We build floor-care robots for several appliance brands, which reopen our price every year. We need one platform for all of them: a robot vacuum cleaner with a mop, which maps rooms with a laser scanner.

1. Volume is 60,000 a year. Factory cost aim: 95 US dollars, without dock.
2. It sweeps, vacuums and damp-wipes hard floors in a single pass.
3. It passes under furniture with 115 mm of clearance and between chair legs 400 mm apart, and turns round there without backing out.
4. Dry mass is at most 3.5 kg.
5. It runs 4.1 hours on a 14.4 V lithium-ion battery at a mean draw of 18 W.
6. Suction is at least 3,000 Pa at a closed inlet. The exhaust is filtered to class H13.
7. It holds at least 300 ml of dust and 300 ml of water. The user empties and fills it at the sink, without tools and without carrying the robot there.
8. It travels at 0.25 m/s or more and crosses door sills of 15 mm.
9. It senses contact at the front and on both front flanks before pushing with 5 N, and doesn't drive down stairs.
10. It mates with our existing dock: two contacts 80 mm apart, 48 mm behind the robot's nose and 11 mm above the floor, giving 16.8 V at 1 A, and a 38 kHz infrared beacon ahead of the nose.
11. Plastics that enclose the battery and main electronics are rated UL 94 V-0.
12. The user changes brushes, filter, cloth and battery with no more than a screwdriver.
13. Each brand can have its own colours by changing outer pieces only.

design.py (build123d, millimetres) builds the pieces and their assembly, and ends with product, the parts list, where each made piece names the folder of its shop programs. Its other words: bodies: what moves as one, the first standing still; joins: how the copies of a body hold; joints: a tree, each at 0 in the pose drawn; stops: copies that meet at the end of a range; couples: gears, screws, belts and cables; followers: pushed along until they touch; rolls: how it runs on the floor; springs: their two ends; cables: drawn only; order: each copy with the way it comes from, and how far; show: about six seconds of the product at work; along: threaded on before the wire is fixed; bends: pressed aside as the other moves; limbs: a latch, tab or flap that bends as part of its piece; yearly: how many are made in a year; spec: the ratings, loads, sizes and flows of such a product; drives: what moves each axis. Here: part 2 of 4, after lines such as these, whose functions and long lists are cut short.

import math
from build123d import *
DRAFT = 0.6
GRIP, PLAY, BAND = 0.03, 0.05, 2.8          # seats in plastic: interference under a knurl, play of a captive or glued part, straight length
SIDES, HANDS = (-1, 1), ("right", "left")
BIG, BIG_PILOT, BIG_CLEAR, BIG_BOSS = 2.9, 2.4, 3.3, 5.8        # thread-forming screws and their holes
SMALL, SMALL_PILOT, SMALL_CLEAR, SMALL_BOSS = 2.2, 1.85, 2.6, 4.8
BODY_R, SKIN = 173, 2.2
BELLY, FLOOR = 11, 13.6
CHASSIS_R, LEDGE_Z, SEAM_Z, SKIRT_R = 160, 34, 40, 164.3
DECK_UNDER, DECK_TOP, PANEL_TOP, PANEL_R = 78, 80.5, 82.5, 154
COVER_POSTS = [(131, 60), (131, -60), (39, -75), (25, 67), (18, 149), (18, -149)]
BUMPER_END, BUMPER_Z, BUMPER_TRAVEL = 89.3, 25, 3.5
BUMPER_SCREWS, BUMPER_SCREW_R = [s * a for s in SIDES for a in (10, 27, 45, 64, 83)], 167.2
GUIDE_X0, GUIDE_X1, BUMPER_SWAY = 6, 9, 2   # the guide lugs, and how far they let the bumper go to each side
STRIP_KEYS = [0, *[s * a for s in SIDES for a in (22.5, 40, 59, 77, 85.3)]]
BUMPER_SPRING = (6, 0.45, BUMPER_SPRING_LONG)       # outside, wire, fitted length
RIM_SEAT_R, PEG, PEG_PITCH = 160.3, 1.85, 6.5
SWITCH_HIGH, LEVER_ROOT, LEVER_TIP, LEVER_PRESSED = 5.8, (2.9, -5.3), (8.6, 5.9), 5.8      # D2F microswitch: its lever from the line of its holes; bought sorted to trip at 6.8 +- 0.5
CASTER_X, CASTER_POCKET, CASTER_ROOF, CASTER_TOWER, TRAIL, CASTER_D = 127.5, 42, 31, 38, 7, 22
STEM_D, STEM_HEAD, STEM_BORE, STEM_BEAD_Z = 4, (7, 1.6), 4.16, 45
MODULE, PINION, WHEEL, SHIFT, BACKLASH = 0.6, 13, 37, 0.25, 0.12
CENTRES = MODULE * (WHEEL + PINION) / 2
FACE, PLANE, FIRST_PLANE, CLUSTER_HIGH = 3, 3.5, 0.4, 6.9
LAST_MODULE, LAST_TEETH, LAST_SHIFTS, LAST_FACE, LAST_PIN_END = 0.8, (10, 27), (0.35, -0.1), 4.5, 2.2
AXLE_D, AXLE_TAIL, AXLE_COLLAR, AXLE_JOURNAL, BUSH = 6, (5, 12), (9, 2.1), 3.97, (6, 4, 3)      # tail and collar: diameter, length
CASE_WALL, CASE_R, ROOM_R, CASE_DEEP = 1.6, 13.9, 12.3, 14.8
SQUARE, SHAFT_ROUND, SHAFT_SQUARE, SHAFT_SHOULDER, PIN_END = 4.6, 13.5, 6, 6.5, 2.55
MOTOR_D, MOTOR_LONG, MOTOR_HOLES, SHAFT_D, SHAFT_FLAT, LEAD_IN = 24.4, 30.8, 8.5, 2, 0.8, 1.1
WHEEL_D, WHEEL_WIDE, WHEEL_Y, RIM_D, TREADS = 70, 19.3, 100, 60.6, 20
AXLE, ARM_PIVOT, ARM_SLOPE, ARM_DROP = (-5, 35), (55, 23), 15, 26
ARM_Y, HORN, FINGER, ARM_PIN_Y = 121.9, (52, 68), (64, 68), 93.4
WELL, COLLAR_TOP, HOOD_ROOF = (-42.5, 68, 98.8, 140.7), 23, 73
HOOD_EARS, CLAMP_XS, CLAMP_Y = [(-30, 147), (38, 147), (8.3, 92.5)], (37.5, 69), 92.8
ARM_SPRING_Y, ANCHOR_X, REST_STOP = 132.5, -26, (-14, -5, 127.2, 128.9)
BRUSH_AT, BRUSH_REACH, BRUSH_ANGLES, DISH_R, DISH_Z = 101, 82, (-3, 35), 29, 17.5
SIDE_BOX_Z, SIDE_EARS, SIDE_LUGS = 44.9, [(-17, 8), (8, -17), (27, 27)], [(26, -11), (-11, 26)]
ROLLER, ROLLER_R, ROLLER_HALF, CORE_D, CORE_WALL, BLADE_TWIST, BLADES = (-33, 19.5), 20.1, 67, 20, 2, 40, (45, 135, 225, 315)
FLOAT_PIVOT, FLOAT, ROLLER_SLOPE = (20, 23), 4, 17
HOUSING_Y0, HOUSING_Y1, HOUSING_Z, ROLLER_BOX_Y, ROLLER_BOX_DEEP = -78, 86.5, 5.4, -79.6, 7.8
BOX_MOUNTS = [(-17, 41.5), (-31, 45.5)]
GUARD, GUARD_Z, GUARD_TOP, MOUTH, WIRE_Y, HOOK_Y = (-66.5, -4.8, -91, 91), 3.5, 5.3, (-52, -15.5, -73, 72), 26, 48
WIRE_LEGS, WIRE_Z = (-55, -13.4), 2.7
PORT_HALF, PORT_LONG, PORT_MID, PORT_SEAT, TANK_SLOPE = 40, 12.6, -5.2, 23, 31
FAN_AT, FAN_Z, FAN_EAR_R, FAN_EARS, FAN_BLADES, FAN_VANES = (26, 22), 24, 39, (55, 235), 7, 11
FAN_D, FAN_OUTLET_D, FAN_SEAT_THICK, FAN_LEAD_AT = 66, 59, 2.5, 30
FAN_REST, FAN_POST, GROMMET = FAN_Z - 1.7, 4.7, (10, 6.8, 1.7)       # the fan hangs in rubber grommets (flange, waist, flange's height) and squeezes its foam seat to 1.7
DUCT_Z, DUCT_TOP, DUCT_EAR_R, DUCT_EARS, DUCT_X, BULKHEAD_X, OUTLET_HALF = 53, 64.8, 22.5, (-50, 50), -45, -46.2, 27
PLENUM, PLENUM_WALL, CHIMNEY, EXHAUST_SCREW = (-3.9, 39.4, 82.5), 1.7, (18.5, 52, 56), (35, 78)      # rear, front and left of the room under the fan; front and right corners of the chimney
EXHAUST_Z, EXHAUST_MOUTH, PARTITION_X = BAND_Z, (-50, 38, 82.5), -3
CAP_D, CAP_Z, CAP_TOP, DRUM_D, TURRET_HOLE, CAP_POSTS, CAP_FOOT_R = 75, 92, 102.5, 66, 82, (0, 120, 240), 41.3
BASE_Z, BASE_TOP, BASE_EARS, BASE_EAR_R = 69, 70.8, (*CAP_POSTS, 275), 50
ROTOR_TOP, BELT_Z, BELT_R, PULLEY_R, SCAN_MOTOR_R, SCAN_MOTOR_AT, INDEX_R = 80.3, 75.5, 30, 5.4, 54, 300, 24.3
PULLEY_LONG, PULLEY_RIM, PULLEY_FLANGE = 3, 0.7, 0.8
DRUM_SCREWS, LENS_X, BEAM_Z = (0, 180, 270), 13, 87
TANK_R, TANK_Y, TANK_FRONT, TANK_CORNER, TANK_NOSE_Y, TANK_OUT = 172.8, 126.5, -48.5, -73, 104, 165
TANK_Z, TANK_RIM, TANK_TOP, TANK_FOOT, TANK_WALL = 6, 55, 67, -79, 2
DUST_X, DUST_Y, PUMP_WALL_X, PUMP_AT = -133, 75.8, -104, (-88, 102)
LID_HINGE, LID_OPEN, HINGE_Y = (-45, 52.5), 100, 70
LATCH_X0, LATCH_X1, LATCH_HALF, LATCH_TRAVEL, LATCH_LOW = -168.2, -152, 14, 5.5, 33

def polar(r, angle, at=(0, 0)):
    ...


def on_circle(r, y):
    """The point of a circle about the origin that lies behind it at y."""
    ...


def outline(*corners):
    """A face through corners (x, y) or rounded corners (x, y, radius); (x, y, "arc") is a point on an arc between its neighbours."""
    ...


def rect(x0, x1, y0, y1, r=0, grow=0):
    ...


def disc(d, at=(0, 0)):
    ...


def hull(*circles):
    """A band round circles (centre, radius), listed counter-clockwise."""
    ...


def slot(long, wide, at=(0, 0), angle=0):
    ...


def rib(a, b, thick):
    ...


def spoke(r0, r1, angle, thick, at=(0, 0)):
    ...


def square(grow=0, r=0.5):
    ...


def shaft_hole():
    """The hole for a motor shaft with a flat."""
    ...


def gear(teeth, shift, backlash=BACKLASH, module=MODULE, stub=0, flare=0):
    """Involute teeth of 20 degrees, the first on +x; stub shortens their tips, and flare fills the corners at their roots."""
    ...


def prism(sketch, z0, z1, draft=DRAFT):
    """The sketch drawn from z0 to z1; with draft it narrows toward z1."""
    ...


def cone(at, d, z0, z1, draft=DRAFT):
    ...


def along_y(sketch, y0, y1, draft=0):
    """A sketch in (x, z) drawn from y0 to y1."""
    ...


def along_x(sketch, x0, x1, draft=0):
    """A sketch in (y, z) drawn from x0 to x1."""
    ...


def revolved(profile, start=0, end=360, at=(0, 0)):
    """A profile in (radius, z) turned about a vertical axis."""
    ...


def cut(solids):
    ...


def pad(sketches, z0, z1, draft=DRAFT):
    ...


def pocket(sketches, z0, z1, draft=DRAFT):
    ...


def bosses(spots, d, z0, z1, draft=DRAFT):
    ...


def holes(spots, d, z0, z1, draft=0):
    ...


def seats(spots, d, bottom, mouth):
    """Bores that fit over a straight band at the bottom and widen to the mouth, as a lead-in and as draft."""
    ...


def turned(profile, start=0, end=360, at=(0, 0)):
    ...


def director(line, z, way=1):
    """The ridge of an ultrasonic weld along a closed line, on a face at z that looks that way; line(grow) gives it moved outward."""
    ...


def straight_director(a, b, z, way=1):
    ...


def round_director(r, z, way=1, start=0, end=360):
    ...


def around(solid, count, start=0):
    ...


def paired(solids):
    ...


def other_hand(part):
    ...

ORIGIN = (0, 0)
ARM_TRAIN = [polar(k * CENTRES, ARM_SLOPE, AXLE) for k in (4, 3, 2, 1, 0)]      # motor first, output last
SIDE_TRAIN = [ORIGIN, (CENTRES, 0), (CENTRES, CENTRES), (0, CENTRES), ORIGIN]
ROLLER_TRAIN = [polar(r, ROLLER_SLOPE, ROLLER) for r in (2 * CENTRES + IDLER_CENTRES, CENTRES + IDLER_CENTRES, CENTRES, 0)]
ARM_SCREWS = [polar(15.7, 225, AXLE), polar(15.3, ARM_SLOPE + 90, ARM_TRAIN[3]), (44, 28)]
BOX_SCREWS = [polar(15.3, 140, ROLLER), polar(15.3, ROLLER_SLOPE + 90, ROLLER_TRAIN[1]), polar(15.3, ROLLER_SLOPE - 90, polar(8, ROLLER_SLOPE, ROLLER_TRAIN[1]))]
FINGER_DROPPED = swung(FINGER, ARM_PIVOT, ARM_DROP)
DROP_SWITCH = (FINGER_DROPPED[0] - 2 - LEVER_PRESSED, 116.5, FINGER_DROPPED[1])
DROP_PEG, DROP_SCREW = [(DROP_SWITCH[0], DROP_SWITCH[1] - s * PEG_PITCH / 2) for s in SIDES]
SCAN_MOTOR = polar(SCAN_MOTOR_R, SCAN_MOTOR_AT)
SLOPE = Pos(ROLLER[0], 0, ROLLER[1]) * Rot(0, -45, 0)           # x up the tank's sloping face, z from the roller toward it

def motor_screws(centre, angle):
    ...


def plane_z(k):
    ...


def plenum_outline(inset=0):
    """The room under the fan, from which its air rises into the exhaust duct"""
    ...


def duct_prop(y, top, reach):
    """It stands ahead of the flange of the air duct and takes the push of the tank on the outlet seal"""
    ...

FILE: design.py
def make_rub_strip():
    low = BUMPER_Z - 1.15       # the retainer squeezes its lip to 1
    with BuildPart() as p:
        turned([(169.8, low), (BODY_R + 2.3, low, 1), (BODY_R + 2.3, 33, 1.4), (BODY_R - 0.48, 33), (BODY_R - 0.59, BUMPER_Z), (169.8, BUMPER_Z)], -87.5, 87.5)
        # keys that slide up into the shell's notches and hook behind its wall
        pad([spoke(169.5, BODY_R + 0.5, a, 3.9) for a in STRIP_KEYS], BUMPER_Z, BUMPER_Z + 4)
        pad([spoke(168.6, 169.95, a, 7.4) for a in STRIP_KEYS], BUMPER_Z, BUMPER_Z + 5)
    return p.part


def make_bumper_retainer():
    inner, outer, top, web, low = 163.7, 172, BUMPER_Z, BUMPER_Z - 1.7, 20
    spots = [polar(BUMPER_SCREW_R, a) for a in BUMPER_SCREWS]
    with BuildPart() as p:
        turned([(inner, top), (169.7, top), (169.7, top - 1), (outer, top - 1), (outer - 0.9, low, 0.6), (169.75, low), (169.5, web), (inner, web)], -BUMPER_END, BUMPER_END)
        add([along_y(outline((inner + 0.3, web + 0.5), (170.2, web + 0.5), (170.2, low + 0.6), (169.4, low + 0.6), (inner + 0.3, web - 0.3)), -0.5, 0.5).rotate(Axis.Z, s * a)
             for s in SIDES for a in (3.3, 15.7, 21.3, 33, 39, 51.3, 57.7, 70.3, 76.7)])
        pad([rect(GUIDE_X0 + 0.03, GUIDE_X1 - 0.05, s * (CHASSIS_R + BUMPER_SWAY), s * 168) for s in SIDES], web, top + 6)     # guide lugs
        holes(spots, SMALL_CLEAR, low, top + 1)
    return p.part


def coil_spring(outer, wire, long):
    with BuildPart() as p:
        bosses(ORIGIN, outer, 0, long, 0)
        holes(ORIGIN, outer - 2 * wire, -1, long + 1)
    return p.part


def make_bumper_spring():
    return coil_spring(*BUMPER_SPRING)


# ---------------------------------------------------------------- gears
def shaft_seat(long):
    pocket(shaft_hole(), -1, long + 1, 0)
    cut(revolved([(0, long - LEAD_IN), (LEAD_IN, long), (0, long)]))


def make_pinion():
    with BuildPart() as p:
        pad(gear(PINION, SHIFT), 0, PLANE, 0)
        shaft_seat(PLANE)
    return p.part


def make_cluster_gear():
    with BuildPart() as p:
        pad(gear(WHEEL, -SHIFT), 0, FACE, 0)
        pad(gear(PINION, SHIFT), FACE, CLUSTER_HIGH, 0)
        cut(revolved([(3, -1), (8.4, -1), (8.4, 0), (8.2, 1.2), (3.2, 1.2), (3, 0)]))
        holes(ORIGIN, 2.12, -1, CLUSTER_HIGH + 1)
    return p.part


def make_output_gear():
    end = -SHAFT_ROUND - SHAFT_SQUARE
    with BuildPart() as p:
        pad(gear(WHEEL, -SHIFT), 0, FACE, 0)
        turned([(0, -SHAFT_ROUND), (2.94, -SHAFT_ROUND), (2.99, -SHAFT_ROUND + 0.5), (2.99, -SHAFT_SHOULDER), (3.2, -SHAFT_SHOULDER), (3.28, 0), (3.28, FACE),
                (3.2, FACE + 0.6), (2.49, FACE + 0.6), (2.49, FACE + 2.8), (2.3, FACE + 3.1), (0, FACE + 3.1)])
        pad(square(r=0.8), -SHAFT_ROUND, end)
        holes(ORIGIN, 2.7, FACE + 3.5, -9.5, DRAFT)
        holes(ORIGIN, SMALL_PILOT, end - 1, end + 7.5, DRAFT)
    return p.part


def last_gear(k):
    """Pinion (0) and wheel (1) of the wheels' last stage."""
    return gear(LAST_TEETH[k], LAST_SHIFTS[k], BACKLASH / 2 * (k + 1), LAST_MODULE, 0.1 * (1 - k), 0.2)


LAST_HIGH = PLANE + LAST_FACE


def make_wheel_cluster():
    with BuildPart() as p:
        pad(gear(WHEEL, -SHIFT), 0, FACE, 0)
        pad(last_gear(0), FACE, LAST_HIGH, 0)
        cut(revolved([(3, -1), (8.4, -1), (8.4, 0), (8.2, 1.2), (3.2, 1.2), (3, 0)]))
        holes(ORIGIN, 2.12, -1, LAST_HIGH + 1)
    return p.part


def make_wheel_gear():
    with BuildPart() as p:
        pad(last_gear(1), 0, LAST_FACE, 0)
        cut(revolved([(6.2, LAST_FACE + 1), (6.2, LAST_FACE), (6.3, 2), (7.7, 2), (7.8, LAST_FACE), (7.8, LAST_FACE + 1)]))
        seats(ORIGIN, AXLE_COLLAR[0] - GRIP, 1, LAST_FACE + 0.01)
        holes(ORIGIN, AXLE_D + 0.7, -1, 2)
    return p.part


AXLE_SEAT, AXLE_TOP = 1 + AXLE_COLLAR[1], 1 + AXLE_COLLAR[1] + BUSH[2]


def axle_profile(stock=0):
    """Half of the wheel's axle, from the face of its gear; stock is left on the two journals for grinding."""
    tail, collar, seat, journal = AXLE_TAIL[0] / 2, AXLE_COLLAR[0] / 2, AXLE_D / 2 + stock, AXLE_JOURNAL / 2 + stock
    end, shoulder = -SHAFT_ROUND - AXLE_TAIL[1], AXLE_D / 2 + 0.25
    return [(0, end), (tail - 0.5, end), (tail, end + 0.8), (tail, -SHAFT_ROUND), (seat - 0.3, -SHAFT_ROUND), (seat, 0.5 - SHAFT_ROUND), (seat, -SHAFT_SHOULDER), (shoulder, -SHAFT_SHOULDER),
            (shoulder, 1), (collar, 1), (collar, AXLE_SEAT), (journal, AXLE_SEAT), (journal, AXLE_TOP - 0.3), (journal - 0.3, AXLE_TOP), (0, AXLE_TOP)]


def make_wheel_axle():      # tail and collar are knurled
    with BuildPart() as p:
        turned(axle_profile())
    return p.part


def gear_seats(pins, planes, pin_end=PIN_END):
    """The floor's bosses under the cluster gears, with the blind bores that keep their pins."""
    for at, k in zip(pins, planes):
        end = plane_z(k) - pin_end - 0.15
        bosses(at, 5, -0.5, plane_z(k) - 0.15)
        if end < 0:
            bosses(at, 4.4, -1, end - 1.1)
        else:
            holes(at, 2.2, -CASE_WALL - 1, end - 1.3, DRAFT)
        holes(at, 2 + PLAY, plane_z(k), end)


def gear_caps(pins, planes, deep):
    """The lid's bosses over the cluster gears, with the pins' other bores."""
    for at, k in zip(pins, planes):
        end = plane_z(k) + CLUSTER_HIGH + PIN_END + 0.15
        bosses(at, 4.8, deep + 0.5, plane_z(k) + CLUSTER_HIGH + 0.2)
        if end > deep:
            bosses(at, 4.4, deep + 1, end + 1.1)
        else:
            holes(at, 2.2, deep + CASE_WALL + 1, end + 1.3, DRAFT)
        holes(at, 2 + 2 * PLAY, plane_z(k) + CLUSTER_HIGH, end)


def motor_seat(centre, angle, thread=3):
    holes(centre, 6.5, -CASE_WALL - 1, 1)
    holes(motor_screws(centre, angle), thread + 0.3, -CASE_WALL - 1, 1)


def bearing_seat(centre, z):
    """For a 686 ball bearing that goes in from inside, down to a lip; the output gear's shoulder at z and the lid keep it there."""
    seats(centre, 13 + PLAY, z - 5, max(z, 0) + 0.5)
    holes(centre, 11.4, z - 7, z - 4)


def band(train, r):
    return hull((train[-1], r), (train[0], r))


# ---------------------------------------------------------------- drive wheels: x and y of the case are the robot's x and z
def arm_outline(inset=0):
    return hull((AXLE, CASE_R - inset), (ARM_PIVOT, 4.4 - inset), (ARM_TRAIN[0], CASE_R - inset))


def make_right_arm_case():
    sleeve, seat = WELL[2] + 0.3 - ARM_Y, plane_z(3) - SHAFT_SHOULDER
    with BuildPart() as p:
        pad([arm_outline(), *[disc(5.8, at) for at in ARM_SCREWS[:2]]], CASE_DEEP, -CASE_WALL)
        pad(hull(((FINGER[0] - 3.3, FINGER[1] - 9), 3), (FINGER, 2)), 5.6, -CASE_WALL)      # finger for stop and drop switch
        pocket(arm_outline(CASE_WALL), CASE_DEEP + 0.01, 0)
        bosses(ARM_SCREWS[2], SMALL_BOSS + 0.3, -0.5, CASE_DEEP)
        bosses(ARM_PIVOT, 7.8, -0.5, CASE_DEEP)
        bosses(ARM_PIVOT, 7.8, -1, sleeve)
        bosses(AXLE, 16.4, -0.5, seat)
        gear_seats(ARM_TRAIN[1:3], range(2))
        gear_seats([ARM_TRAIN[3]], [2], LAST_PIN_END)
        motor_seat(ARM_TRAIN[0], ARM_SLOPE)
        bearing_seat(AXLE, seat)
        holes(ARM_SCREWS, SMALL_PILOT, CASE_DEEP + 1, CASE_DEEP - 12, DRAFT)
        seats(ARM_PIVOT, 4.2, sleeve - 0.01, CASE_DEEP + 1)
    return p.part


def make_left_arm_case():
    return other_hand(make_right_arm_case())


def make_right_arm_lid():
    top, last = CASE_DEEP + CASE_WALL, ARM_TRAIN[3]
    gears, bush = plane_z(2) + LAST_HIGH, plane_z(3) + AXLE_SEAT + 0.2
    with BuildPart() as p:
        pad([arm_outline(), *[disc(5.8, at) for at in ARM_SCREWS[:2]], hull(((HORN[0], HORN[1] - 9), 7), (HORN, 2.6))], CASE_DEEP, top, 0)
        add(prism(band(ARM_TRAIN, ROOM_R - 0.15), CASE_DEEP, CASE_DEEP - 0.6, 0) - prism(band(ARM_TRAIN, ROOM_R - 1.2), top, 0, 0) - prism(rect(-30, AXLE[0] + 8, 0, 70), top, 0, 0))
        # dome over the last stage, with the seats of the axle's bush and of the last pin
        pad(hull((AXLE, 13.3), (last, 6.9)), top - 0.5, gears + 2)
        pocket(hull((AXLE, 11.95), (last, 5.5)), CASE_DEEP - 1, gears + 0.5)
        bosses(AXLE, 8.4, gears + 1, bush)
        bosses(last, 4.8, gears + 1, gears + 0.15)
        bosses(AXLE, 9, gears + 1, bush + BUSH[2] + 1)
        bosses(last, 4.4, gears + 1, bush + BUSH[2] + 1)
        holes(AXLE, BUSH[0] - GRIP, bush - 1, bush + BUSH[2])
        holes(last, 2 + 2 * PLAY, gears, plane_z(2) - LAST_PIN_END + 12.05)
        bosses(HORN, 4.1, CASE_DEEP + 0.5, 6.2)         # the spring's peg
        bosses(ARM_PIVOT, 7.4, top - 0.5, WELL[3] - 0.2 - ARM_Y)
        gear_caps(ARM_TRAIN[1:3], range(2), CASE_DEEP)
        holes(ARM_PIVOT, 4.2, CASE_DEEP - 1, top + 4, -DRAFT)
        holes(ARM_SCREWS, SMALL_CLEAR, 0, top + 1)
    return p.part


def make_left_arm_lid():
    return other_hand(make_right_arm_lid())


def wheel_rim():
    """The outside of the hub, with six keys for the tyre"""
    return cone(ORIGIN, RIM_D, WHEEL_WIDE, 0).fuse(*[prism(spoke(RIM_D / 2 - 1, RIM_D / 2 + 0.8, a, 2.4), WHEEL_WIDE, 3) for a in range(30, 360, 60)])


def make_wheel_hub():
    r, tip = (AXLE_TAIL[0] - GRIP) / 2, WHEEL_WIDE - AXLE_TAIL[1]
    with BuildPart() as p:
        add(wheel_rim())
        holes(ORIGIN, RIM_D - 3.6, WHEEL_WIDE + 0.01, 1.8, DRAFT)
        bosses(ORIGIN, 10, 1, WHEEL_WIDE)
        pad([spoke(4.4, RIM_D / 2 - 1.4, a, 1.4) for a in range(0, 360, 60)], 1, WHEEL_WIDE - 5, 0.8)
        cut([revolved([(ring, -1), (ring + 1.2, -1), (ring + 1.2, 0.5), (ring, 0.5)]) for ring in (6, 24)])
        cut(revolved([(0, 1.8), (r - 0.2, 1.8), (r - 0.1, tip - 0.6), (r, tip + 1), (r, tip + 1 + BAND), (r + 0.07, WHEEL_WIDE - 1), (r + 0.3, WHEEL_WIDE + 0.01), (0, WHEEL_WIDE + 0.01)]))     # bore for the axle's knurl
    return p.part


def make_tyre():
    r, half = WHEEL_D / 2, WHEEL_WIDE / 2
    with BuildPart() as p:
        bosses(ORIGIN, WHEEL_D - 5.2, 0, WHEEL_WIDE, 0)
        chevron = outline((-3.9, 0), (2.7, 0), (4.4, half / 2), (2.7, half), (-3.9, half), (-2.2, half / 2))
        block = along_x(chevron, r - 3, r + 1) & cone(ORIGIN, WHEEL_D, -1, WHEEL_WIDE, 0)
        add(around(block, TREADS) + around(block.translate((0, 0, half)), TREADS, 180 / TREADS))
        cut(wheel_rim())
    return p.part


def make_left_wheel_hood():
    _, x1, y0, y1 = WELL
    seat, (fx, fz) = DROP_SWITCH[2] + SWITCH_HIGH / 2, FINGER_DROPPED
    ears = [(x, y, y1 + 0.9, 2.8) if y > y1 else (x, y, y0 - 0.9, -2.8) for x, y in HOOD_EARS]
    with BuildPart() as p:
        pad(rect(*WELL, 4, grow=1.8), COLLAR_TOP, HOOD_ROOF + 1.8)
        pocket(rect(*WELL, 2.2), COLLAR_TOP - 0.01, HOOD_ROOF)
        pocket(rect(26.5, x1 - 1.4, y0 - 4, y0 + 1), COLLAR_TOP - 1, 65)
        pad([outline((x - r, wall), (x + r, wall), (x + r, y), (x, y + r, "arc"), (x - r, y)) for x, y, wall, r in ears], COLLAR_TOP, COLLAR_TOP + 1.8, 0)
        pad(rect(ARM_PIVOT[0] - 4, ARM_PIVOT[0] + 4, y1 + 1, ARM_PIN_Y + 51.8), COLLAR_TOP, COLLAR_TOP + 4)
        holes(HOOD_EARS, SMALL_CLEAR, COLLAR_TOP - 1, COLLAR_TOP + 3)
        # stops of the arm at rest and dropped, and the seat of the drop switch
        top = AXLE[1] + CASE_R / math.cos(math.radians(ARM_SLOPE))
        pad(rect(*REST_STOP), HOOD_ROOF + 1, top - 0.08)
        pad(rect(AXLE[0] - 5.3, AXLE[0] - 3.6, ARM_Y - 1, REST_STOP[2] + 0.8), HOOD_ROOF + 1, top + 1)
        pad(rect(fx - 10, fx - 1.93, ARM_Y + 3.4, ARM_Y + 5), HOOD_ROOF + 1, fz - 1)
        bosses([DROP_PEG, DROP_SCREW], 4.4, HOOD_ROOF + 1, seat)
        bosses(DROP_PEG, PEG, seat + 1, seat - 3, 0)
        holes(DROP_SCREW, 1.5, seat - 1, HOOD_ROOF + 3)
        cut([along_y(disc(4.1, ARM_PIVOT), 135, ARM_PIN_Y + 50.2), along_y(disc(5.3, FLOAT_PIVOT), 95, 100)])
    return p.part


def make_right_wheel_hood():
    return other_hand(make_left_wheel_hood())


def make_pin_clamp():
    x0, x1 = (x - ARM_PIVOT[0] for x in CLAMP_XS)
    side = outline((x0 - 3.5, 0), (x1 + 3.5, 0), (x1 + 3.4, 3.4), (3.5, 8.5), (-3.5, 8.5), (x0 - 3.4, 3.4))
    with BuildPart() as p:
        add(along_y(side, -5, 5) & prism(rect(x0 - 3.5, x1 + 3.5, -3.7, 3.7), 0, 9))
        pocket([rect(3.6, x1 + 5, -2.35, 2.35), rect(x0 - 5, -3.6, -2.35, 2.35)], 9, 1.8)
        pocket(rect(-4, 4, -2.35, 2.35), 9, 3.7)
        cut(along_y(disc(4.1), -4, 4))
        holes([(x0, 0), (x1, 0)], SMALL_CLEAR, -1, 3)
    return p.part


ARM_SPRING_LONG = HORN[0] - 2 - ANCHOR_X
ARM_SPRING = (7, 0.7, ARM_SPRING_LONG)      # outside, wire, fitted length between anchor and peg; its hooks reach on into the notch and round the peg


def make_arm_spring():
    return coil_spring(*ARM_SPRING)


# ---------------------------------------------------------------- caster
def make_caster_body():
    r, roof, top = CASTER_POCKET / 2 - 1.2, CASTER_D + 2.2, CASTER_ROOF - 0.1

    def bowl(wall, high):
        """Its nose is a cone of 32 degrees about the roller, on which a sill lifts the robot."""
        nose = revolved([(0, 7 + wall), (TRAIL + 9 - wall / 3, 7 + wall), (45, 25.1 + 1.2 * wall), (45, 40), (0, 40)], at=(-TRAIL, 0))
        return revolved([(0, 6 + wall), (r - 0.2 - wall, 6 + wall, 6 - wall), (r - wall, 22), (r - wall - (0 if wall else 0.1), high), (0, high)]) & nose

    well, outside = (-32, -TRAIL + 12.2, -10.6, 10.6), bowl(0, 30)
    with BuildPart() as p:
        add((outside & cone(ORIGIN, 60, 0, 22, 0)) - bowl(1.8, 23))
        add([prism(rect(*well, 7, grow=1.8), 7, roof + 1.8) & outside, prism(rect(-TRAIL - 2.8, -TRAIL + 2.8, -20, 20), 7.5, CASTER_D / 2 + 2.8) & outside])
        bosses(ORIGIN, 8, roof + 1, top)
        pocket(rect(*well, 6), 6, roof)
        holes(ORIGIN, STEM_D + 0.2, 20, top + 1)
        cut(along_y(disc(3 - GRIP, (-TRAIL, CASTER_D / 2)), -25, 25))
    return p.part


def make_caster_roller():
    r = CASTER_D / 2
    with BuildPart() as p:
        turned([(1.56, 0), (1.67, -10), (3.2, -10), (3.4, -1), (7.2, -1), (7.4, -9.4), (8.8, -9.4), (r, 0, "arc"), (8.8, 9.4), (7.4, 9.4), (7.2, 1), (3.4, 1), (3.2, 10), (1.67, 10)])
    return p.part


STEM_Z = CASTER_D + 2
STEM_GROOVE, STEM_GROOVE_WIDE = STEM_BEAD_Z - STEM_Z - 0.2, 1.6
STEM_LONG = STEM_GROOVE + STEM_GROOVE_WIDE + 2


def make_caster_stem():
    r, (head, high) = STEM_D / 2, STEM_HEAD
    with BuildPart() as p:
        turned([(0, -high), (head / 2, -high, 0.4), (head / 2, 0), (r, 0), (r, STEM_GROOVE), (1.6, STEM_GROOVE), (1.6, STEM_GROOVE + STEM_GROOVE_WIDE), (r, STEM_GROOVE + STEM_GROOVE_WIDE),
                (r, STEM_LONG - 0.5), (r - 0.5, STEM_LONG), (0, STEM_LONG)])
    return p.part


# ---------------------------------------------------------------- side brushes: the gear case's z points down
def side_outline(inset=0):
    return hull(*[(at, CASE_R - inset) for at in SIDE_TRAIN[:4]])


def side_ears():
    return [hull((at, 3.3), ((CENTRES / 2 + (at[0] - CENTRES / 2) * 0.7, CENTRES / 2 + (at[1] - CENTRES / 2) * 0.7), 4)) for at in SIDE_EARS]


def make_side_gear_case():
    with BuildPart() as p:
        pad(side_outline(), CASE_DEEP, -CASE_WALL)
        bosses(SIDE_LUGS, SMALL_BOSS + 0.6, CASE_DEEP, CASE_DEEP - 8)
        pad(side_ears(), CASE_DEEP, CASE_DEEP - CASE_WALL, 0)
        pocket(side_outline(CASE_WALL), CASE_DEEP + 0.01, 0)
        gear_seats(SIDE_TRAIN[1:4], range(3))
        motor_seat(ORIGIN, 0, 2)
        holes(SIDE_EARS, BIG_CLEAR, CASE_DEEP - 3, CASE_DEEP + 1)
        holes(SIDE_LUGS, SMALL_PILOT, CASE_DEEP + 1, CASE_DEEP - 6.6, DRAFT)
    return p.part

def make_side_gear_base():
    face = plane_z(3) + FACE
    with BuildPart() as p:
        pad([side_outline(), *side_ears(), *[disc(SMALL_BOSS + 0.6, at) for at in SIDE_LUGS]], CASE_DEEP, CASE_DEEP + CASE_WALL, 0)
        add(prism(side_outline(CASE_WALL + 0.15), CASE_DEEP, CASE_DEEP - 0.6, 0) - prism(side_outline(CASE_WALL + 1.2), 20, 0, 0))
        bosses(ORIGIN, 10.2, CASE_DEEP + 1, face + SHAFT_ROUND - 0.4)
        bosses(ORIGIN, 9, CASE_DEEP + 1, face + 0.1, 0)
        gear_caps(SIDE_TRAIN[1:4], range(3), CASE_DEEP)
        holes(ORIGIN, 7, face - 1, face + SHAFT_SHOULDER + 0.5, DRAFT)
        holes(ORIGIN, 6.2, face, face + SHAFT_ROUND)
        holes(SIDE_EARS, BIG_CLEAR, CASE_DEEP - 3, CASE_DEEP + 3)
        holes(SIDE_LUGS, SMALL_CLEAR, CASE_DEEP - 3, CASE_DEEP + 3)
    return p.part


HUB_TOP = SIDE_BOX_Z - plane_z(3) - FACE - SHAFT_ROUND
TUFT_MOUTH, TUFT_SLOPE, TUFT_ROOT = (27.6, 8.1), 30, 6


def tuft_root():
    return along_y(rib(polar(-TUFT_ROOT, -TUFT_SLOPE, TUFT_MOUTH), polar(2, -TUFT_SLOPE, TUFT_MOUTH), 2), -1.8, 1.8) & prism(rect(0, TUFT_MOUTH[0], -5, 5), 0, 20, 0)


def make_brush_hub():
    web = HUB_TOP - SHAFT_SQUARE
    arm = outline((11, 11.4), (17.5, 11.4, 4), (TUFT_MOUTH[0], 5.8), (TUFT_MOUTH[0], 10.4), (19.6, 15, 5), (11, 15))
    with BuildPart() as p:
        turned([(0, 7.8), (6, 7.8), (10.4, 9, "arc"), (13.4, 12), (13.5, 15), (11.8, 15), (11.7, 12.4), (9.3, 10.5, "arc"), (6, 9.7), (0, 9.7)])
        bosses(ORIGIN, 9, 9, HUB_TOP)
        add(around(along_y(arm, -4, 4) & prism(rect(12, 30, -3.4, 3.4), 15, 5), 3))
        pocket(rect(-2.5, 2.5, -2.5, 2.5, 0.5), 7, web - 1.8, 0)
        pocket(square(0.06), HUB_TOP + 0.01, web)
        holes(ORIGIN, SMALL_CLEAR, 7, HUB_TOP)
        cut(around(tuft_root(), 3))
    return p.part


def make_bristle_tuft():
    (x, z), tip = TUFT_MOUTH, BRUSH_REACH
    curve = outline((x - 0.3, z - 0.7), (x + 20, 1.4, "arc"), (tip - 14, 0), (tip, 0), (tip, 2), (tip - 14, 2.2), (x + 20, 3.6, "arc"), (x - 0.3, z + 1))
    fan = [(x - 2, -1.6)]
    for k in range(-3, 4):
        fan += [(tip + 1, 2 * k - 0.8), (tip + 1, 2 * k + 0.8), (x + 14, 0.76 * k + 0.38)][:2 if k == 3 else 3]
    with BuildPart() as p:
        add([tuft_root(), along_y(curve, -10, 10) & prism(outline(*fan, (x - 2, 1.6)), -1, 15, 0)])
    return p.part


# ---------------------------------------------------------------- main roller
def channel_section(grow=0):
    x, z = ROLLER
    lean = grow * math.tan(math.radians(22.5))
    return outline((x + 21.7 + grow, HOUSING_Z - (grow == 0)), (x + 21.3 + grow, z + 21.5 + grow, 18 + grow), (x - 8.2 - lean, z + 21.5 + grow, 1 + grow / 2),
                   (x - 25 - grow, z + 4.7 + lean, 1 + grow / 2), (x - 25.2 - grow, HOUSING_Z - (grow == 0)))


def slope_port(distance, z0, z1, draft=0):
    """The air port in a face of the 45 degree slope, cut upright."""
    x = (SLOPE * Pos(PORT_MID, 0, distance)).position.X
    half = PORT_LONG / 2 * math.cos(math.radians(45))
    return prism(rect(x - half, x + half, -PORT_HALF, PORT_HALF, 3), z0, z1, draft)


def mount_pilots():
    """The pilots of the gear case's screws, and the hole that locates it by the boss of a gear pin."""
    return [along_y(disc(SMALL_PILOT, at), HOUSING_Y0 - 1, HOUSING_Y0 + 6.5, DRAFT) for at in BOX_MOUNTS] + [along_y(disc(4.6, ROLLER_TRAIN[2]), HOUSING_Y0 - 1, HOUSING_Y0 + 2.2)]


def make_roller_housing():
    (x, z), (px, pz) = ROLLER, FLOAT_PIVOT
    front, rear = x + 23.7, x - 27.2
    with BuildPart() as p:
        add(along_y(channel_section(2), HOUSING_Y0, 100) & prism(rect(-80, 0, -90, HOUSING_Y1), HOUSING_Z, 60))
        add([along_y(outline((bx - 2.7, bz - 7), (bx + 2.7, bz - 7), (bx + 2.6, bz + 2.6, 2.4), (bx - 2.6, bz + 2.6, 2.4)), HOUSING_Y0, HOUSING_Y0 + 8) & prism(rect(-80, 0, -90, HOUSING_Y0 + 7.8), 30, 60) for bx, bz in BOX_MOUNTS])
        pad([rect(edge - 1.1, edge + 1.1, s * HOOK_Y - 6.5, s * HOOK_Y + 6.5) for edge in (front, rear) for s in SIDES], HOUSING_Z, 16)
        # arm with its trunnion, and the lug that rests on the chassis
        add(along_y(outline((front - 1.5, pz - 5), (px + 4, pz - 4, 3.5), (px + 4, pz + 4, 3.5), (front - 1.5, pz + 5)), 80, 90) & prism(rect(-20, 30, HOUSING_Y1 - 3.2, HOUSING_Y1 - 0.15), pz - 5, 40))
        add([along_y(disc(4.4, FLOAT_PIVOT), HOUSING_Y1 - 1, 92), along_y(disc(6.4, FLOAT_PIVOT), 92, 96.6), along_y(disc(5, FLOAT_PIVOT), 96, 98.8)])
        pad(rect(x - 12, x - 4, HOUSING_Y1 - 1, 95), FLOOR, FLOOR + 2, 0)
        cut(along_y(channel_section(), -100, 100) & prism(rect(-80, 0, HOUSING_Y0 + 1.7, HOUSING_Y1 - 1.9), HOUSING_Z - 1, 60))
        # wall for the bearing cap, notch for the gear case's boss
        add(along_y(channel_section(1), 70, 85) & prism(rect(-80, 0, 76.5, 78.7), z + 23, z - 6))
        cut([along_y(outline((x - r - 0.15, 0), (x + r + 0.15, 0), (x + r, z), (x, z + r, "arc"), (x - r, z)), y0, y1) for r, y0, y1 in ((6.75, 75, 80), (8.3, -80, -75))])
        cut([slope_port(PORT_SEAT, z + 3, 60, DRAFT), *mount_pilots()])
    return p.part


def make_roller_gear_case():
    seat = plane_z(1) - SHAFT_SHOULDER
    with BuildPart() as p:
        pad([band(ROLLER_TRAIN, CASE_R), *[disc(5.8, at) for at in BOX_SCREWS]], ROLLER_BOX_DEEP, -CASE_WALL)
        pad(hull((ROLLER, 8), (ROLLER_TRAIN[2], 8), *[(at, 3.4) for at in BOX_MOUNTS]), 0, -CASE_WALL, 0)
        pocket(band(ROLLER_TRAIN, ROOM_R), ROLLER_BOX_DEEP + 0.01, 0)
        bosses(ROLLER, 16.4, -1, seat - 6, 1.2)
        gear_seats(ROLLER_TRAIN[1:3], (0, 0))
        motor_seat(ROLLER_TRAIN[0], ROLLER_SLOPE)
        bearing_seat(ROLLER, seat)
        holes(BOX_SCREWS, SMALL_PILOT, ROLLER_BOX_DEEP + 1, 0, DRAFT)
        holes(BOX_MOUNTS, SMALL_CLEAR, -3, 1)
    return p.part


STUB_BEARING, STUB_BEARING_Z = (8, 5, 2.5), plane_z(1) + FACE + 0.7       # MR85: outside, bore, width


def make_roller_gear_lid():
    deep = ROLLER_BOX_DEEP
    top, foot = deep + CASE_WALL, (ROLLER[0] - 8, FLOOR + 2)
    with BuildPart() as p:
        pad([band(ROLLER_TRAIN, CASE_R), *[disc(5.8, at) for at in BOX_SCREWS], disc(9, FLOAT_PIVOT)], deep, top, 0)
        add(prism(band(ROLLER_TRAIN, ROOM_R - 0.15), deep, deep - 0.6, 0) - prism(band(ROLLER_TRAIN, ROOM_R - 1.2), top, 0, 0))
        bosses(FLOAT_PIVOT, 7, top - 0.5, 96.6 + ROLLER_BOX_Y)
        bosses(FLOAT_PIVOT, 5, top, 98.8 + ROLLER_BOX_Y, 0)
        bosses(foot, 4.06, top - 0.5, 95 + ROLLER_BOX_Y)
        holes(FLOAT_PIVOT, 2.8, deep - 1, top + 6, DRAFT)
        gear_caps(ROLLER_TRAIN[1:3], (0, 0), deep)
        bosses(ROLLER, 11, top - 0.5, STUB_BEARING_Z + STUB_BEARING[2] + 1.5)        # blind seat of the output's second bearing
        holes(ROLLER, STUB_BEARING[0] + PLAY, 0, STUB_BEARING_Z + STUB_BEARING[2])
        holes(ROLLER, STUB_BEARING[0] - 1, 0, STUB_BEARING_Z + STUB_BEARING[2] + 0.4)
        holes(BOX_SCREWS, SMALL_CLEAR, 0, top + 1)
    return p.part


def make_roller_tube():
    with BuildPart() as p:
        bosses(ORIGIN, CORE_D, -ROLLER_HALF, ROLLER_HALF, 0)
        holes(ORIGIN, CORE_D - 2 * CORE_WALL, -ROLLER_HALF - 1, ROLLER_HALF + 1)
    return p.part


def roller_plug():
    r = CORE_D / 2 - CORE_WALL - 0.03
    turned([(0, -2), (12, -2), (12, 0), (r, 0), (r, 3), (r - 0.3, 7), (r - 1.7, 7), (r - 1.9, 0), (0, 0)])


def make_drive_plug():
    with BuildPart() as p:
        roller_plug()
        bosses(ORIGIN, 8.6, -1, 6)
        pocket(square(0.12), -2.01, 4)
    return p.part


def make_idle_plug():
    with BuildPart() as p:
        roller_plug()
        bosses(ORIGIN, 6.4, -1, 6)
        bosses(ORIGIN, 5.2, -1, -6)
        holes(ORIGIN, 3 - GRIP, -7, 7)
    return p.part


def make_bearing_cap():
    with BuildPart() as p:
        turned([(0, 0), (6.7, 0), (6.63, 6), (0, 6)])
        seats(ORIGIN, 10 + 2 * PLAY, 4, -1)
        holes(ORIGIN, 8, 3, 4.6, 10)
    return p.part


def make_roller_blade():
    r, t = CORE_D / 2 + 0.02, 0.8
    section = outline(polar(r, -13), polar(r + 1, -12), (r + 1.6, -t), (ROLLER_R - 0.02, -t), (ROLLER_R - 0.02, t), (r + 1.6, t), polar(r + 1, 12), polar(r, 13), (r, 0, "arc"))
    with BuildPart() as p:
        half = Solid.extrude_linear_with_rotation(section, (0, 0, 0), (0, 0, ROLLER_HALF), BLADE_TWIST).rotate(Axis.Z, -BLADE_TWIST / 2)
        add([half, half.mirror(Plane.XY)])
        cut([revolved([(14.6, s * WIRE_Y - 1.4), (22, s * WIRE_Y - 1.6), (22, s * WIRE_Y + 1.6), (14.6, s * WIRE_Y + 1.4)], -45, 45) for s in SIDES])
    return p.part


def make_roller_guard():
    x, z = ROLLER
    legs = [(lx, s * WIRE_Y) for lx in WIRE_LEGS for s in SIDES]
    with BuildPart() as p:
        pad(rect(*GUARD, 6), BELLY, GUARD_Z, 20)
        pocket(rect(*GUARD, 4.3, grow=-1.7), BELLY + 0.01, GUARD_TOP, 20)
        pocket(rect(x - 17, x + 25, GUARD[2] - 1, GUARD[2] + 6), BELLY + 1, GUARD_TOP)
        pocket(rect(*MOUTH, 2), GUARD_Z - 1, GUARD_TOP + 1, 0)
        pad(rect(MOUTH[0] - 1.4, MOUTH[0], MOUTH[2] + 3, MOUTH[3] - 3), GUARD_TOP - 0.5, GUARD_TOP + 2.4, 0)
        bosses(legs, 3.6, GUARD_TOP - 0.5, GUARD_TOP + 3, 0)
        holes(legs, 1 + 2 * PLAY, 0, 10)
        holes(legs, 1.7, GUARD_Z - 0.01, GUARD_Z + 0.9, 20)
        # saddle and end stop of the bearing cap
        pad(rect(x - 4, x + 4, 75.4, 77), GUARD_TOP - 0.5, z - 6.75)
        pad(rect(x - 4, x + 4, 79.1, 80.9), GUARD_TOP - 0.5, z)
        # four latches snap over the housing's ledges, each with its barb over a window
        for edge, way in ((x + 24.8, 1), (x - 28.3, -1)):
            arm, barb = [(0.45, GUARD_Z), (1.75, GUARD_Z), (1.45, 20), (0.4, 20), (0.3, 15.65)], [(0.6, 15.65), (0.6, 20), (0.4, 20), (-0.8, 17.2), (-0.8, 16.75), (0.3, 15.65)]
            relief, window, barb_half = (9, 3.3, 3) if way > 0 else (13, 13, 6.9)
            for y in (-HOOK_Y, HOOK_Y):
                pocket(rect(edge - way, edge + 9 * way, y - relief, y + relief), BELLY + 1, GUARD_TOP)
                pocket(rect(edge - 1.2 * way, edge + 0.5 * way, y - window, y + window), 0, GUARD_TOP + 1, 0)
                add([along_y(outline(*[(edge + way * u, v) for u, v in side]), -60, 60) & prism(rect(-80, 0, y - half, y + half), 0, 25) for side, half in ((arm, 7), (barb, barb_half))])
        # the front pair is rooted in the floor to each side of its window; the rear pair stands on bars that twist, so that a pull on the tabs rocks the barbs free
        tab = outline((GUARD[0] - 1, GUARD_Z + 1), (GUARD[0] + 3.4, GUARD_Z), (GUARD[0] + 4, GUARD_Z), (GUARD[0] + 4, GUARD_TOP), (GUARD[0] - 1, GUARD_TOP + 0.6))
        add([along_y(tab, y - 7, y + 7) for y in (-HOOK_Y, HOOK_Y)])
    return p.part


WIRE_BEND, WIRE_TOP = 1.5, 8.3


def make_guard_wire():
    a, b = WIRE_LEGS
    with BuildPart() as p:
        with BuildLine(Plane.XZ):
            FilletPolyline((a, WIRE_TOP), (a, WIRE_Z), (b, WIRE_Z), (b, WIRE_TOP), radius=WIRE_BEND)
        with BuildSketch(Plane(origin=(a, 0, WIRE_TOP))):
            Circle(0.5)
        sweep()
    return p.part


def lip_outline():
    (y0, y1), high = (MOUTH[2] + 4, MOUTH[3] - 4), 7
    notches = [c for y in (-WIRE_Y, WIRE_Y) for c in ((y - 1.6, 0), (y - 1.6, 3), (y + 1.6, 3), (y + 1.6, 0))]
    return [(y0, 0), *notches, (y1, 0), (y1, high), (y0, high)]


def make_guard_lip():
    with BuildPart() as p:
        pad(outline(*lip_outline()), 0, 1, 0)
    return p.part


OUTLET_SEAL, FAN_SEAL = ((-7.6, 6.4, -OUTLET_HALF - 6, OUTLET_HALF + 6, 3), (-3.2, 3.2, -OUTLET_HALF, OUTLET_HALF, 2), 5), (35, 26, 3)
# the inlet bellows, 40 Shore A, drawn as moulded: the tank presses its lip back by 1.5; x runs up the slope
BELLOWS_HALF, BELLOWS_FOOT_HIGH, BELLOWS_HIGH = PORT_HALF + 0.5, 3, 9.5
BELLOWS_FOOT = (-9.2, 10.5, -BELLOWS_HALF - 3, BELLOWS_HALF + 3, 5.5)
BELLOWS_PORT, BELLOWS_WAIST = (-6.5, 6.5, -BELLOWS_HALF, BELLOWS_HALF), (-7.5, 2, -BELLOWS_HALF, BELLOWS_HALF)
BELLOWS_CORNER, BELLOWS_WALL, BELLOWS_FLARE = 3, 1, 48


def make_inlet_seal():
    """A bellows of one inward fold: its stiff foot is bonded to the roller housing; suction presses its flared lip on the tank, where it slides as the housing floats."""
    r, foot, wide = BELLOWS_CORNER, BELLOWS_FOOT_HIGH, BELLOWS_WALL / math.cos(math.radians(BELLOWS_FLARE))
    throat, waist = rect(*BELLOWS_WAIST, r), rect(*BELLOWS_WAIST, r + wide, wide)
    with BuildPart() as p:
        pad(rect(*BELLOWS_FOOT), 0, BELLOWS_WALL, 0)
        loft([Pos(0, 0, BELLOWS_WALL) * rect(*BELLOWS_FOOT), Pos(0, 0, foot) * waist], ruled=True)
        pad(waist, foot, BELLOWS_HIGH, -BELLOWS_FLARE)
        loft([rect(*BELLOWS_PORT, r), Pos(0, 0, foot) * throat], ruled=True, mode=Mode.SUBTRACT)
        pocket(throat, foot, BELLOWS_HIGH, -BELLOWS_FLARE)
    return p.part


def make_outlet_seal():
    outer, inner, thick = OUTLET_SEAL
    with BuildPart() as p:
        pad(rect(*outer), 0, thick, 0)
        pocket(rect(*inner), -1, thick + 1, 0)
    return p.part


# ---------------------------------------------------------------- fan and duct, about the fan's axis
FAN_MOTOR_Z, VANE_TOP, IMPELLER_Z, SHROUD_Z, FAN_NECK = 32, 33.8, 36, 44, 50.8
FAN_SCREWS = [polar(9, a) for a in (0, 120, 240)]


def fan_ears():
    return [hull((polar(FAN_EAR_R, a), 5.4), (polar(26, a), 6)) for a in FAN_EARS]


def make_fan_seat():        # about the robot's origin: it seals fan and exhaust duct to the walls under them
    with BuildPart() as p:
        pad([disc(FAN_D, FAN_AT), plenum_outline(-0.8)], 0, FAN_SEAT_THICK, 0)
        cut(cone(FAN_AT, FAN_OUTLET_D, -1, 4, 0) & prism(rect(PLENUM[0] + PLENUM_WALL, 70, -20, 70), -1, 4, 0))
        pocket(chimney_outline(PLENUM_WALL), -1, 4, 0)
        holes(COVER_POSTS[3], 10.6, -1, 4)
        holes(EXHAUST_SCREW, SMALL_BOSS, -1, 4)
    return p.part


def make_vane_ring():
    with BuildPart() as p:
        pad([disc(FAN_D), *fan_ears()], FAN_Z + 1.6, FAN_Z, 3)
        turned([(0, FAN_Z + 1), (31.2, FAN_Z + 1), (31.2, FAN_Z + 1.6 + BAND), (30.9, VANE_TOP), (0, VANE_TOP)])
        holes(ORIGIN, FAN_OUTLET_D, FAN_Z - 0.01, VANE_TOP + 1, 1)
        bosses(ORIGIN, 49, VANE_TOP, FAN_MOTOR_Z, 0)
        add(around(prism(rib(polar(23.4, 0), polar(30, 20), 1.4), VANE_TOP, FAN_Z + 1), FAN_VANES))
        holes(ORIGIN, 8.1, FAN_MOTOR_Z - 1, VANE_TOP + 1)
        holes(FAN_SCREWS, 2.3, FAN_MOTOR_Z - 1, VANE_TOP + 1)
        holes([polar(FAN_EAR_R, a) for a in FAN_EARS], GROMMET[1], FAN_Z - 1, FAN_Z + 3)
    return p.part


def make_impeller():        # with its shroud welded on, it is pressed home on the shaft and balanced there to G6.3 by trimming the shroud's rim
    blade = outline(polar(12, 0), (*polar(18.6, -31), "arc"), polar(25.3, -52), polar(25.3, -46.4), (*polar(19.7, -27), "arc"), polar(13.1, 4.6))
    crest, shaft = polar(19.15, -29), IMPELLER_Z + 6.5
    with BuildPart() as p:
        turned([(0, IMPELLER_Z), (25.5, IMPELLER_Z), (25.5, IMPELLER_Z + 1.3), (4.5, IMPELLER_Z + 1.3, 2), (2.4, shaft + 1.2, 1), (0, shaft + 1.2)])
        add(around(prism(blade, IMPELLER_Z + 1, SHROUD_Z, 1), FAN_BLADES))
        add(around(straight_director(polar(2.5, 102, crest), polar(-2.5, 102, crest), SHROUD_Z), FAN_BLADES))
        holes(ORIGIN, 2 - GRIP, IMPELLER_Z - 1, shaft)
    return p.part


def make_impeller_shroud():
    with BuildPart() as p:
        turned([(26.6, SHROUD_Z - 0.7), (26.6, SHROUD_Z + 1.2), (14.2, SHROUD_Z + 1.2, 1), (14.1, 48.3), (13, 48.3), (13.05, SHROUD_Z, 1.5), (25.2, SHROUD_Z), (25.21, SHROUD_Z - 0.4), (25.5, SHROUD_Z - 0.7)])      # its lip centres it on the blades' tips
    return p.part


def make_fan_cover():
    ears = [polar(DUCT_EAR_R, a) for a in DUCT_EARS]
    seat = 31.3
    with BuildPart() as p:
        turned([(32.8, FAN_Z + 1.6), (32.5, 47.8, 3), (17.9, 47.8), (17.6, FAN_NECK), (12.8, FAN_NECK), (12.8, 49.1), (15.7, 49.1), (16, 46.2), (30.9, 46.2, 1.5), (seat, FAN_Z + 1.6 + BAND), (seat, FAN_Z + 1.6)])
        add(round_director(32, FAN_Z + 1.6, -1))
        bosses(ears, SMALL_BOSS, 47, DUCT_Z)
        holes(ears, SMALL_PILOT, DUCT_Z + 1, 47.3, DRAFT)
    return p.part


def make_fan_seal():
    with BuildPart() as p:
        bosses(ORIGIN, FAN_SEAL[0], 0, FAN_SEAL[2], 0)
        holes(ORIGIN, FAN_SEAL[1], -1, 4)
    return p.part


def duct_outline(inset=0):
    x, y, r = DUCT_X - FAN_AT[0] + inset, OUTLET_HALF + 3 - inset, 17.8 - inset
    return outline((x, -y), (x + 22 - inset * 1.2, -y, 12), polar(r, -76), (r, 0, "arc"), polar(r, 76), (x + 22 - inset * 1.2, y, 12), (x, y))


def make_air_duct():
    x, ears = DUCT_X - FAN_AT[0], [polar(DUCT_EAR_R, a) for a in DUCT_EARS]
    with BuildPart() as p:
        pad([duct_outline(), rect(x, x + 1.9, -OUTLET_HALF - 8, OUTLET_HALF + 8)], DUCT_Z, DUCT_TOP)
        pad([hull((at, 3), ((at[0] * 0.6, at[1] * 0.6), 4)) for at in ears], DUCT_Z, DUCT_Z + 1.8, 0)
        pocket(duct_outline(1.8), DUCT_TOP + 0.01, DUCT_Z + 1.8)
        pocket(rect(x - 2, x + 4, -OUTLET_HALF, OUTLET_HALF), DUCT_TOP + 1, TANK_RIM + 2.4)
        holes(ORIGIN, FAN_SEAL[1], DUCT_Z - 1, DUCT_Z + 3)
        holes(ears, SMALL_CLEAR, DUCT_Z - 1, DUCT_Z + 3)
    return p.part


def make_duct_lid():
    x = DUCT_X - FAN_AT[0]
    with BuildPart() as p:
        pad([duct_outline(), rect(x, x + 1.9, -OUTLET_HALF - 8, OUTLET_HALF + 8)], DUCT_TOP, DUCT_TOP + 1.8, 0)
        add(prism(duct_outline(1.92), DUCT_TOP, DUCT_TOP - 1, 0) - prism(duct_outline(3.1), 70, 60, 0))
        add(director(lambda grow: duct_outline(0.95 - grow), DUCT_TOP, -1) - prism(rect(x - 1, x + 2, -OUTLET_HALF, OUTLET_HALF), 60, 70, 0))
    return p.part


def chimney_outline(inset=0):
    (x0, _, y), (x1, y0, y1) = PLENUM, CHIMNEY
    return outline((x0 + inset, y0 + 1.2 * inset), (x1 - inset, y1 + 0.85 * inset), (x1 - inset, y - inset), (x0 + inset, y - inset))


def exhaust_outline(inset=0):
    (x0, _, y), (x1, y0, y1), (mouth, right, left) = PLENUM, CHIMNEY, EXHAUST_MOUTH
    plan = outline((x1, y1), (x1, y), (x0 - 2, y), (x0 - 12, 90), (-32, 90), (-40, left), (mouth - 10, left), (mouth - 10, right), (-42, right), (-31, 49), (-20.7, 49))
    return Face(plan.outer_wire().offset_2d(-inset, Kind.INTERSECTION)) if inset else plan


def make_exhaust_duct():        # about the robot's origin: a chimney on the fan's seat, and a trough that the top cover roofs
    (x0, x1, y), top, floor, mouth = PLENUM, DECK_UNDER - 0.15, EXHAUST_Z + 1.3, EXHAUST_MOUTH[0]
    side = outline((x0, FAN_Z), (50, FAN_Z), (50, top), (mouth + 0.1, top), (mouth, EXHAUST_Z), (x0 - 0.5, EXHAUST_Z))
    with BuildPart() as p:
        add(prism(exhaust_outline(), FAN_Z, top) & along_y(side, 0, 100))
        add(prism(rect(x0, x1, FAN_AT[1] + 17, y), FAN_Z, FAN_Z + 1.6) - cone(FAN_AT, FAN_D + 1.4, 20, 30, 0))
        pocket(exhaust_outline(1.9), top + 0.01, floor)
        pocket(chimney_outline(PLENUM_WALL), FAN_Z - 0.01, floor + 0.01)
        add(duct_prop(FAN_AT[1] + OUTLET_HALF + 5.5, EXHAUST_Z + 0.5, 8))
        holes(COVER_POSTS[3], 10.8, FAN_Z - 1, FAN_Z + 3)
        holes(EXHAUST_SCREW, SMALL_CLEAR, FAN_Z - 1, FAN_Z + 3)
    return p.part


# ---------------------------------------------------------------- scanner
SCAN_BEARING_Z = BASE_TOP + 0.5
SCAN_MOTOR_SCREWS = motor_screws(SCAN_MOTOR, SCAN_MOTOR_AT)
RANGER_PEGS, COUPLER_LEAD, INDEX_AT = [(-15, 3), (15, 3)], (0, -7), 255


def make_scanner_base():
    ears, feet = [polar(BASE_EAR_R, a) for a in BASE_EARS], [polar(CAP_FOOT_R, a) for a in CAP_POSTS]
    z = SCAN_BEARING_Z
    with BuildPart() as p:
        pad([disc(80), hull((ORIGIN, 30), (SCAN_MOTOR, 13)), *[hull((at, 4.6), ((at[0] * 0.6, at[1] * 0.6), 11)) for at in ears]], BASE_Z, BASE_TOP, 0)
        turned([(10.6, BASE_TOP - 1), (14.2, BASE_TOP - 1), (14.2, z), (12.5 - PLAY, z), (12.5 - PLAY, z + BAND), (12.38, z + 6.4), (12.1, z + 6.9), (10.7, z + 6.9)])
        pocket([slot(5.4, 2.4, COUPLER_LEAD), slot(5.4, 2.4, polar(INDEX_R, INDEX_AT), INDEX_AT)], BASE_Z - 1, BASE_TOP + 1, 0)
        holes(SCAN_MOTOR, 6.5, BASE_Z - 1, BASE_TOP + 1)
        holes(SCAN_MOTOR_SCREWS, 2.3, BASE_Z - 1, BASE_TOP + 1)
        holes(ears, BIG_CLEAR, BASE_Z - 1, BASE_TOP + 1)
        holes(feet, SMALL_CLEAR, BASE_Z - 1, BASE_TOP + 1)
    return p.part


def make_scanner_rotor():
    z, under, seat = SCAN_BEARING_Z, ROTOR_TOP - 1.5, 18.5 + PLAY
    with BuildPart() as p:
        turned([(0, under), (16.7, under), (16.8, z + 7), (seat, z + 7), (seat, z + 7 - BAND), (seat + 0.15, z + 1), (seat + 0.45, z + 0.5), (20.25, z + 0.5), (20.4, under), (BELT_R - 1.6, under), (BELT_R - 1.5, 73),
                (BELT_R - 0.03, 73), (BELT_R + 0.04, under), (DRUM_D / 2, under), (DRUM_D / 2, ROTOR_TOP), (0, ROTOR_TOP)])
        pad([spoke(INDEX_R - 0.6, INDEX_R + 0.6, 22.5 * (k + 0.5), 3.6 if k else 1.8) for k in range(16)], under + 0.5, 73.6)       # index teeth; the narrow one marks zero
        add(revolved([(DRUM_D / 2 - 2.9, ROTOR_TOP), (DRUM_D / 2 - 1.75, ROTOR_TOP), (DRUM_D / 2 - 1.75, ROTOR_TOP + 1), (DRUM_D / 2 - 2.9, ROTOR_TOP + 1)]))
        bosses(RANGER_PEGS, 1.8, ROTOR_TOP - 0.5, ROTOR_TOP + 3, 0)
        holes([polar(INDEX_R, a) for a in DRUM_SCREWS], SMALL_CLEAR, under - 1, ROTOR_TOP + 1)
        pocket(slot(5.4, 2.4, COUPLER_LEAD), under - 1, ROTOR_TOP + 1, 0)
    return p.part


def make_scanner_drum():
    top, spots = 96.5, [polar(INDEX_R, a) for a in DRUM_SCREWS]
    with BuildPart() as p:
        bosses(ORIGIN, DRUM_D, ROTOR_TOP, top)
        holes(ORIGIN, DRUM_D - 3.2, ROTOR_TOP - 0.01, top - 1.6, DRAFT)
        bosses(spots, SMALL_BOSS + 0.2, top - 1, ROTOR_TOP)
        holes(spots, SMALL_PILOT, ROTOR_TOP - 1, top - 2, DRAFT)
        cut([along_y(outline((s * LENS_X - 5.2, 78), (s * LENS_X + 5.2, 78), (s * LENS_X + 5, BEAM_Z), (s * LENS_X, BEAM_Z + 4.9, "arc"), (s * LENS_X - 5, BEAM_Z)), 20, 40) for s in SIDES])
    return p.part


def make_scanner_pulley():
    r, rim = PULLEY_R + PULLEY_FLANGE, PULLEY_RIM
    with BuildPart() as p:
        turned([(0, 0), (r, 0), (r, rim), (PULLEY_R, rim), (PULLEY_R, PULLEY_LONG - rim), (r, PULLEY_LONG - rim), (r, PULLEY_LONG), (0, PULLEY_LONG)])
        shaft_seat(PULLEY_LONG)
    return p.part


def make_turret_cap():
    r, feet = CAP_D / 2, [polar(CAP_FOOT_R, a) for a in CAP_POSTS]
    post = [(-1.3, BASE_TOP), (1.3, BASE_TOP), (1.6, CAP_Z - 1.6), (2.1, CAP_Z - 0.5, "arc"), (3.2, CAP_Z), (3.2, CAP_Z + 1), (-3.2, CAP_Z + 1), (-3.2, CAP_Z), (-2.1, CAP_Z - 0.5, "arc"), (-1.6, CAP_Z - 1.6)]
    with BuildPart() as p:
        turned([(0, CAP_TOP - 0.3), (r - 4.4, CAP_TOP - 0.3), (r - 4.2, CAP_TOP), (r - 0.12, CAP_TOP, 2.6), (r + 0.24, BASE_TOP), (r - 1.9, BASE_TOP), (r - 2.24, CAP_TOP - 2.2, 1), (0, CAP_TOP - 2.2)])
        cut(cone(ORIGIN, 90, 60, CAP_Z, 0).cut(*around(along_x(outline(*post), 30, 50), 3)))
        bosses(feet, SMALL_BOSS, BASE_TOP, BASE_TOP + 6.5)
        pad([spoke(r - 0.5, CAP_FOOT_R - 1.3, a, 2.4) for a in CAP_POSTS], BASE_TOP, PANEL_TOP - 0.5)
        pad([spoke(r - 3.3, r - 1.2, a, 2.9) for a in CAP_POSTS], CAP_TOP - 1.5, BASE_TOP)
        holes(feet, SMALL_PILOT, BASE_TOP - 1, BASE_TOP + 8, DRAFT)
    return p.part


# ---------------------------------------------------------------- tank and mop
def tank_outline(inset=0):
    r, y, k = TANK_R - inset, TANK_Y - inset, inset * math.tan(math.radians(22))
    half = [on_circle(r, y), (TANK_CORNER - k, y, 3), (TANK_FRONT - inset, TANK_NOSE_Y - k, 3)]
    return outline(*half, *[(c[0], -c[1], *c[2:]) for c in half[::-1]], (-r, 0, "arc"))


def behind_slope(inset=0):
    a, b = ((SLOPE * Pos(t, 0, TANK_SLOPE + inset)).position for t in (0, 40))
    x = TANK_FOOT - inset
    return along_y(outline((-200, 0), (x - 0.2, 0), (x, a.Z + x - a.X), (b.X, b.Z), (b.X, 90), (-200, 90)), -150, 150)


def dust_outline(grow=0):
    return outline((0, -DUST_Y - grow), (0, DUST_Y + grow), (DUST_X - grow, DUST_Y + grow, 10 + grow), (DUST_X - grow, -DUST_Y - grow, 10 + grow))


def hinge_bores():
    return paired(along_y(disc(2.15, LID_HINGE), HINGE_Y - 1, 200))


LATCH_WELL = (-175, LATCH_X1 + 0.45, -LATCH_HALF - 0.5, LATCH_HALF + 0.5)
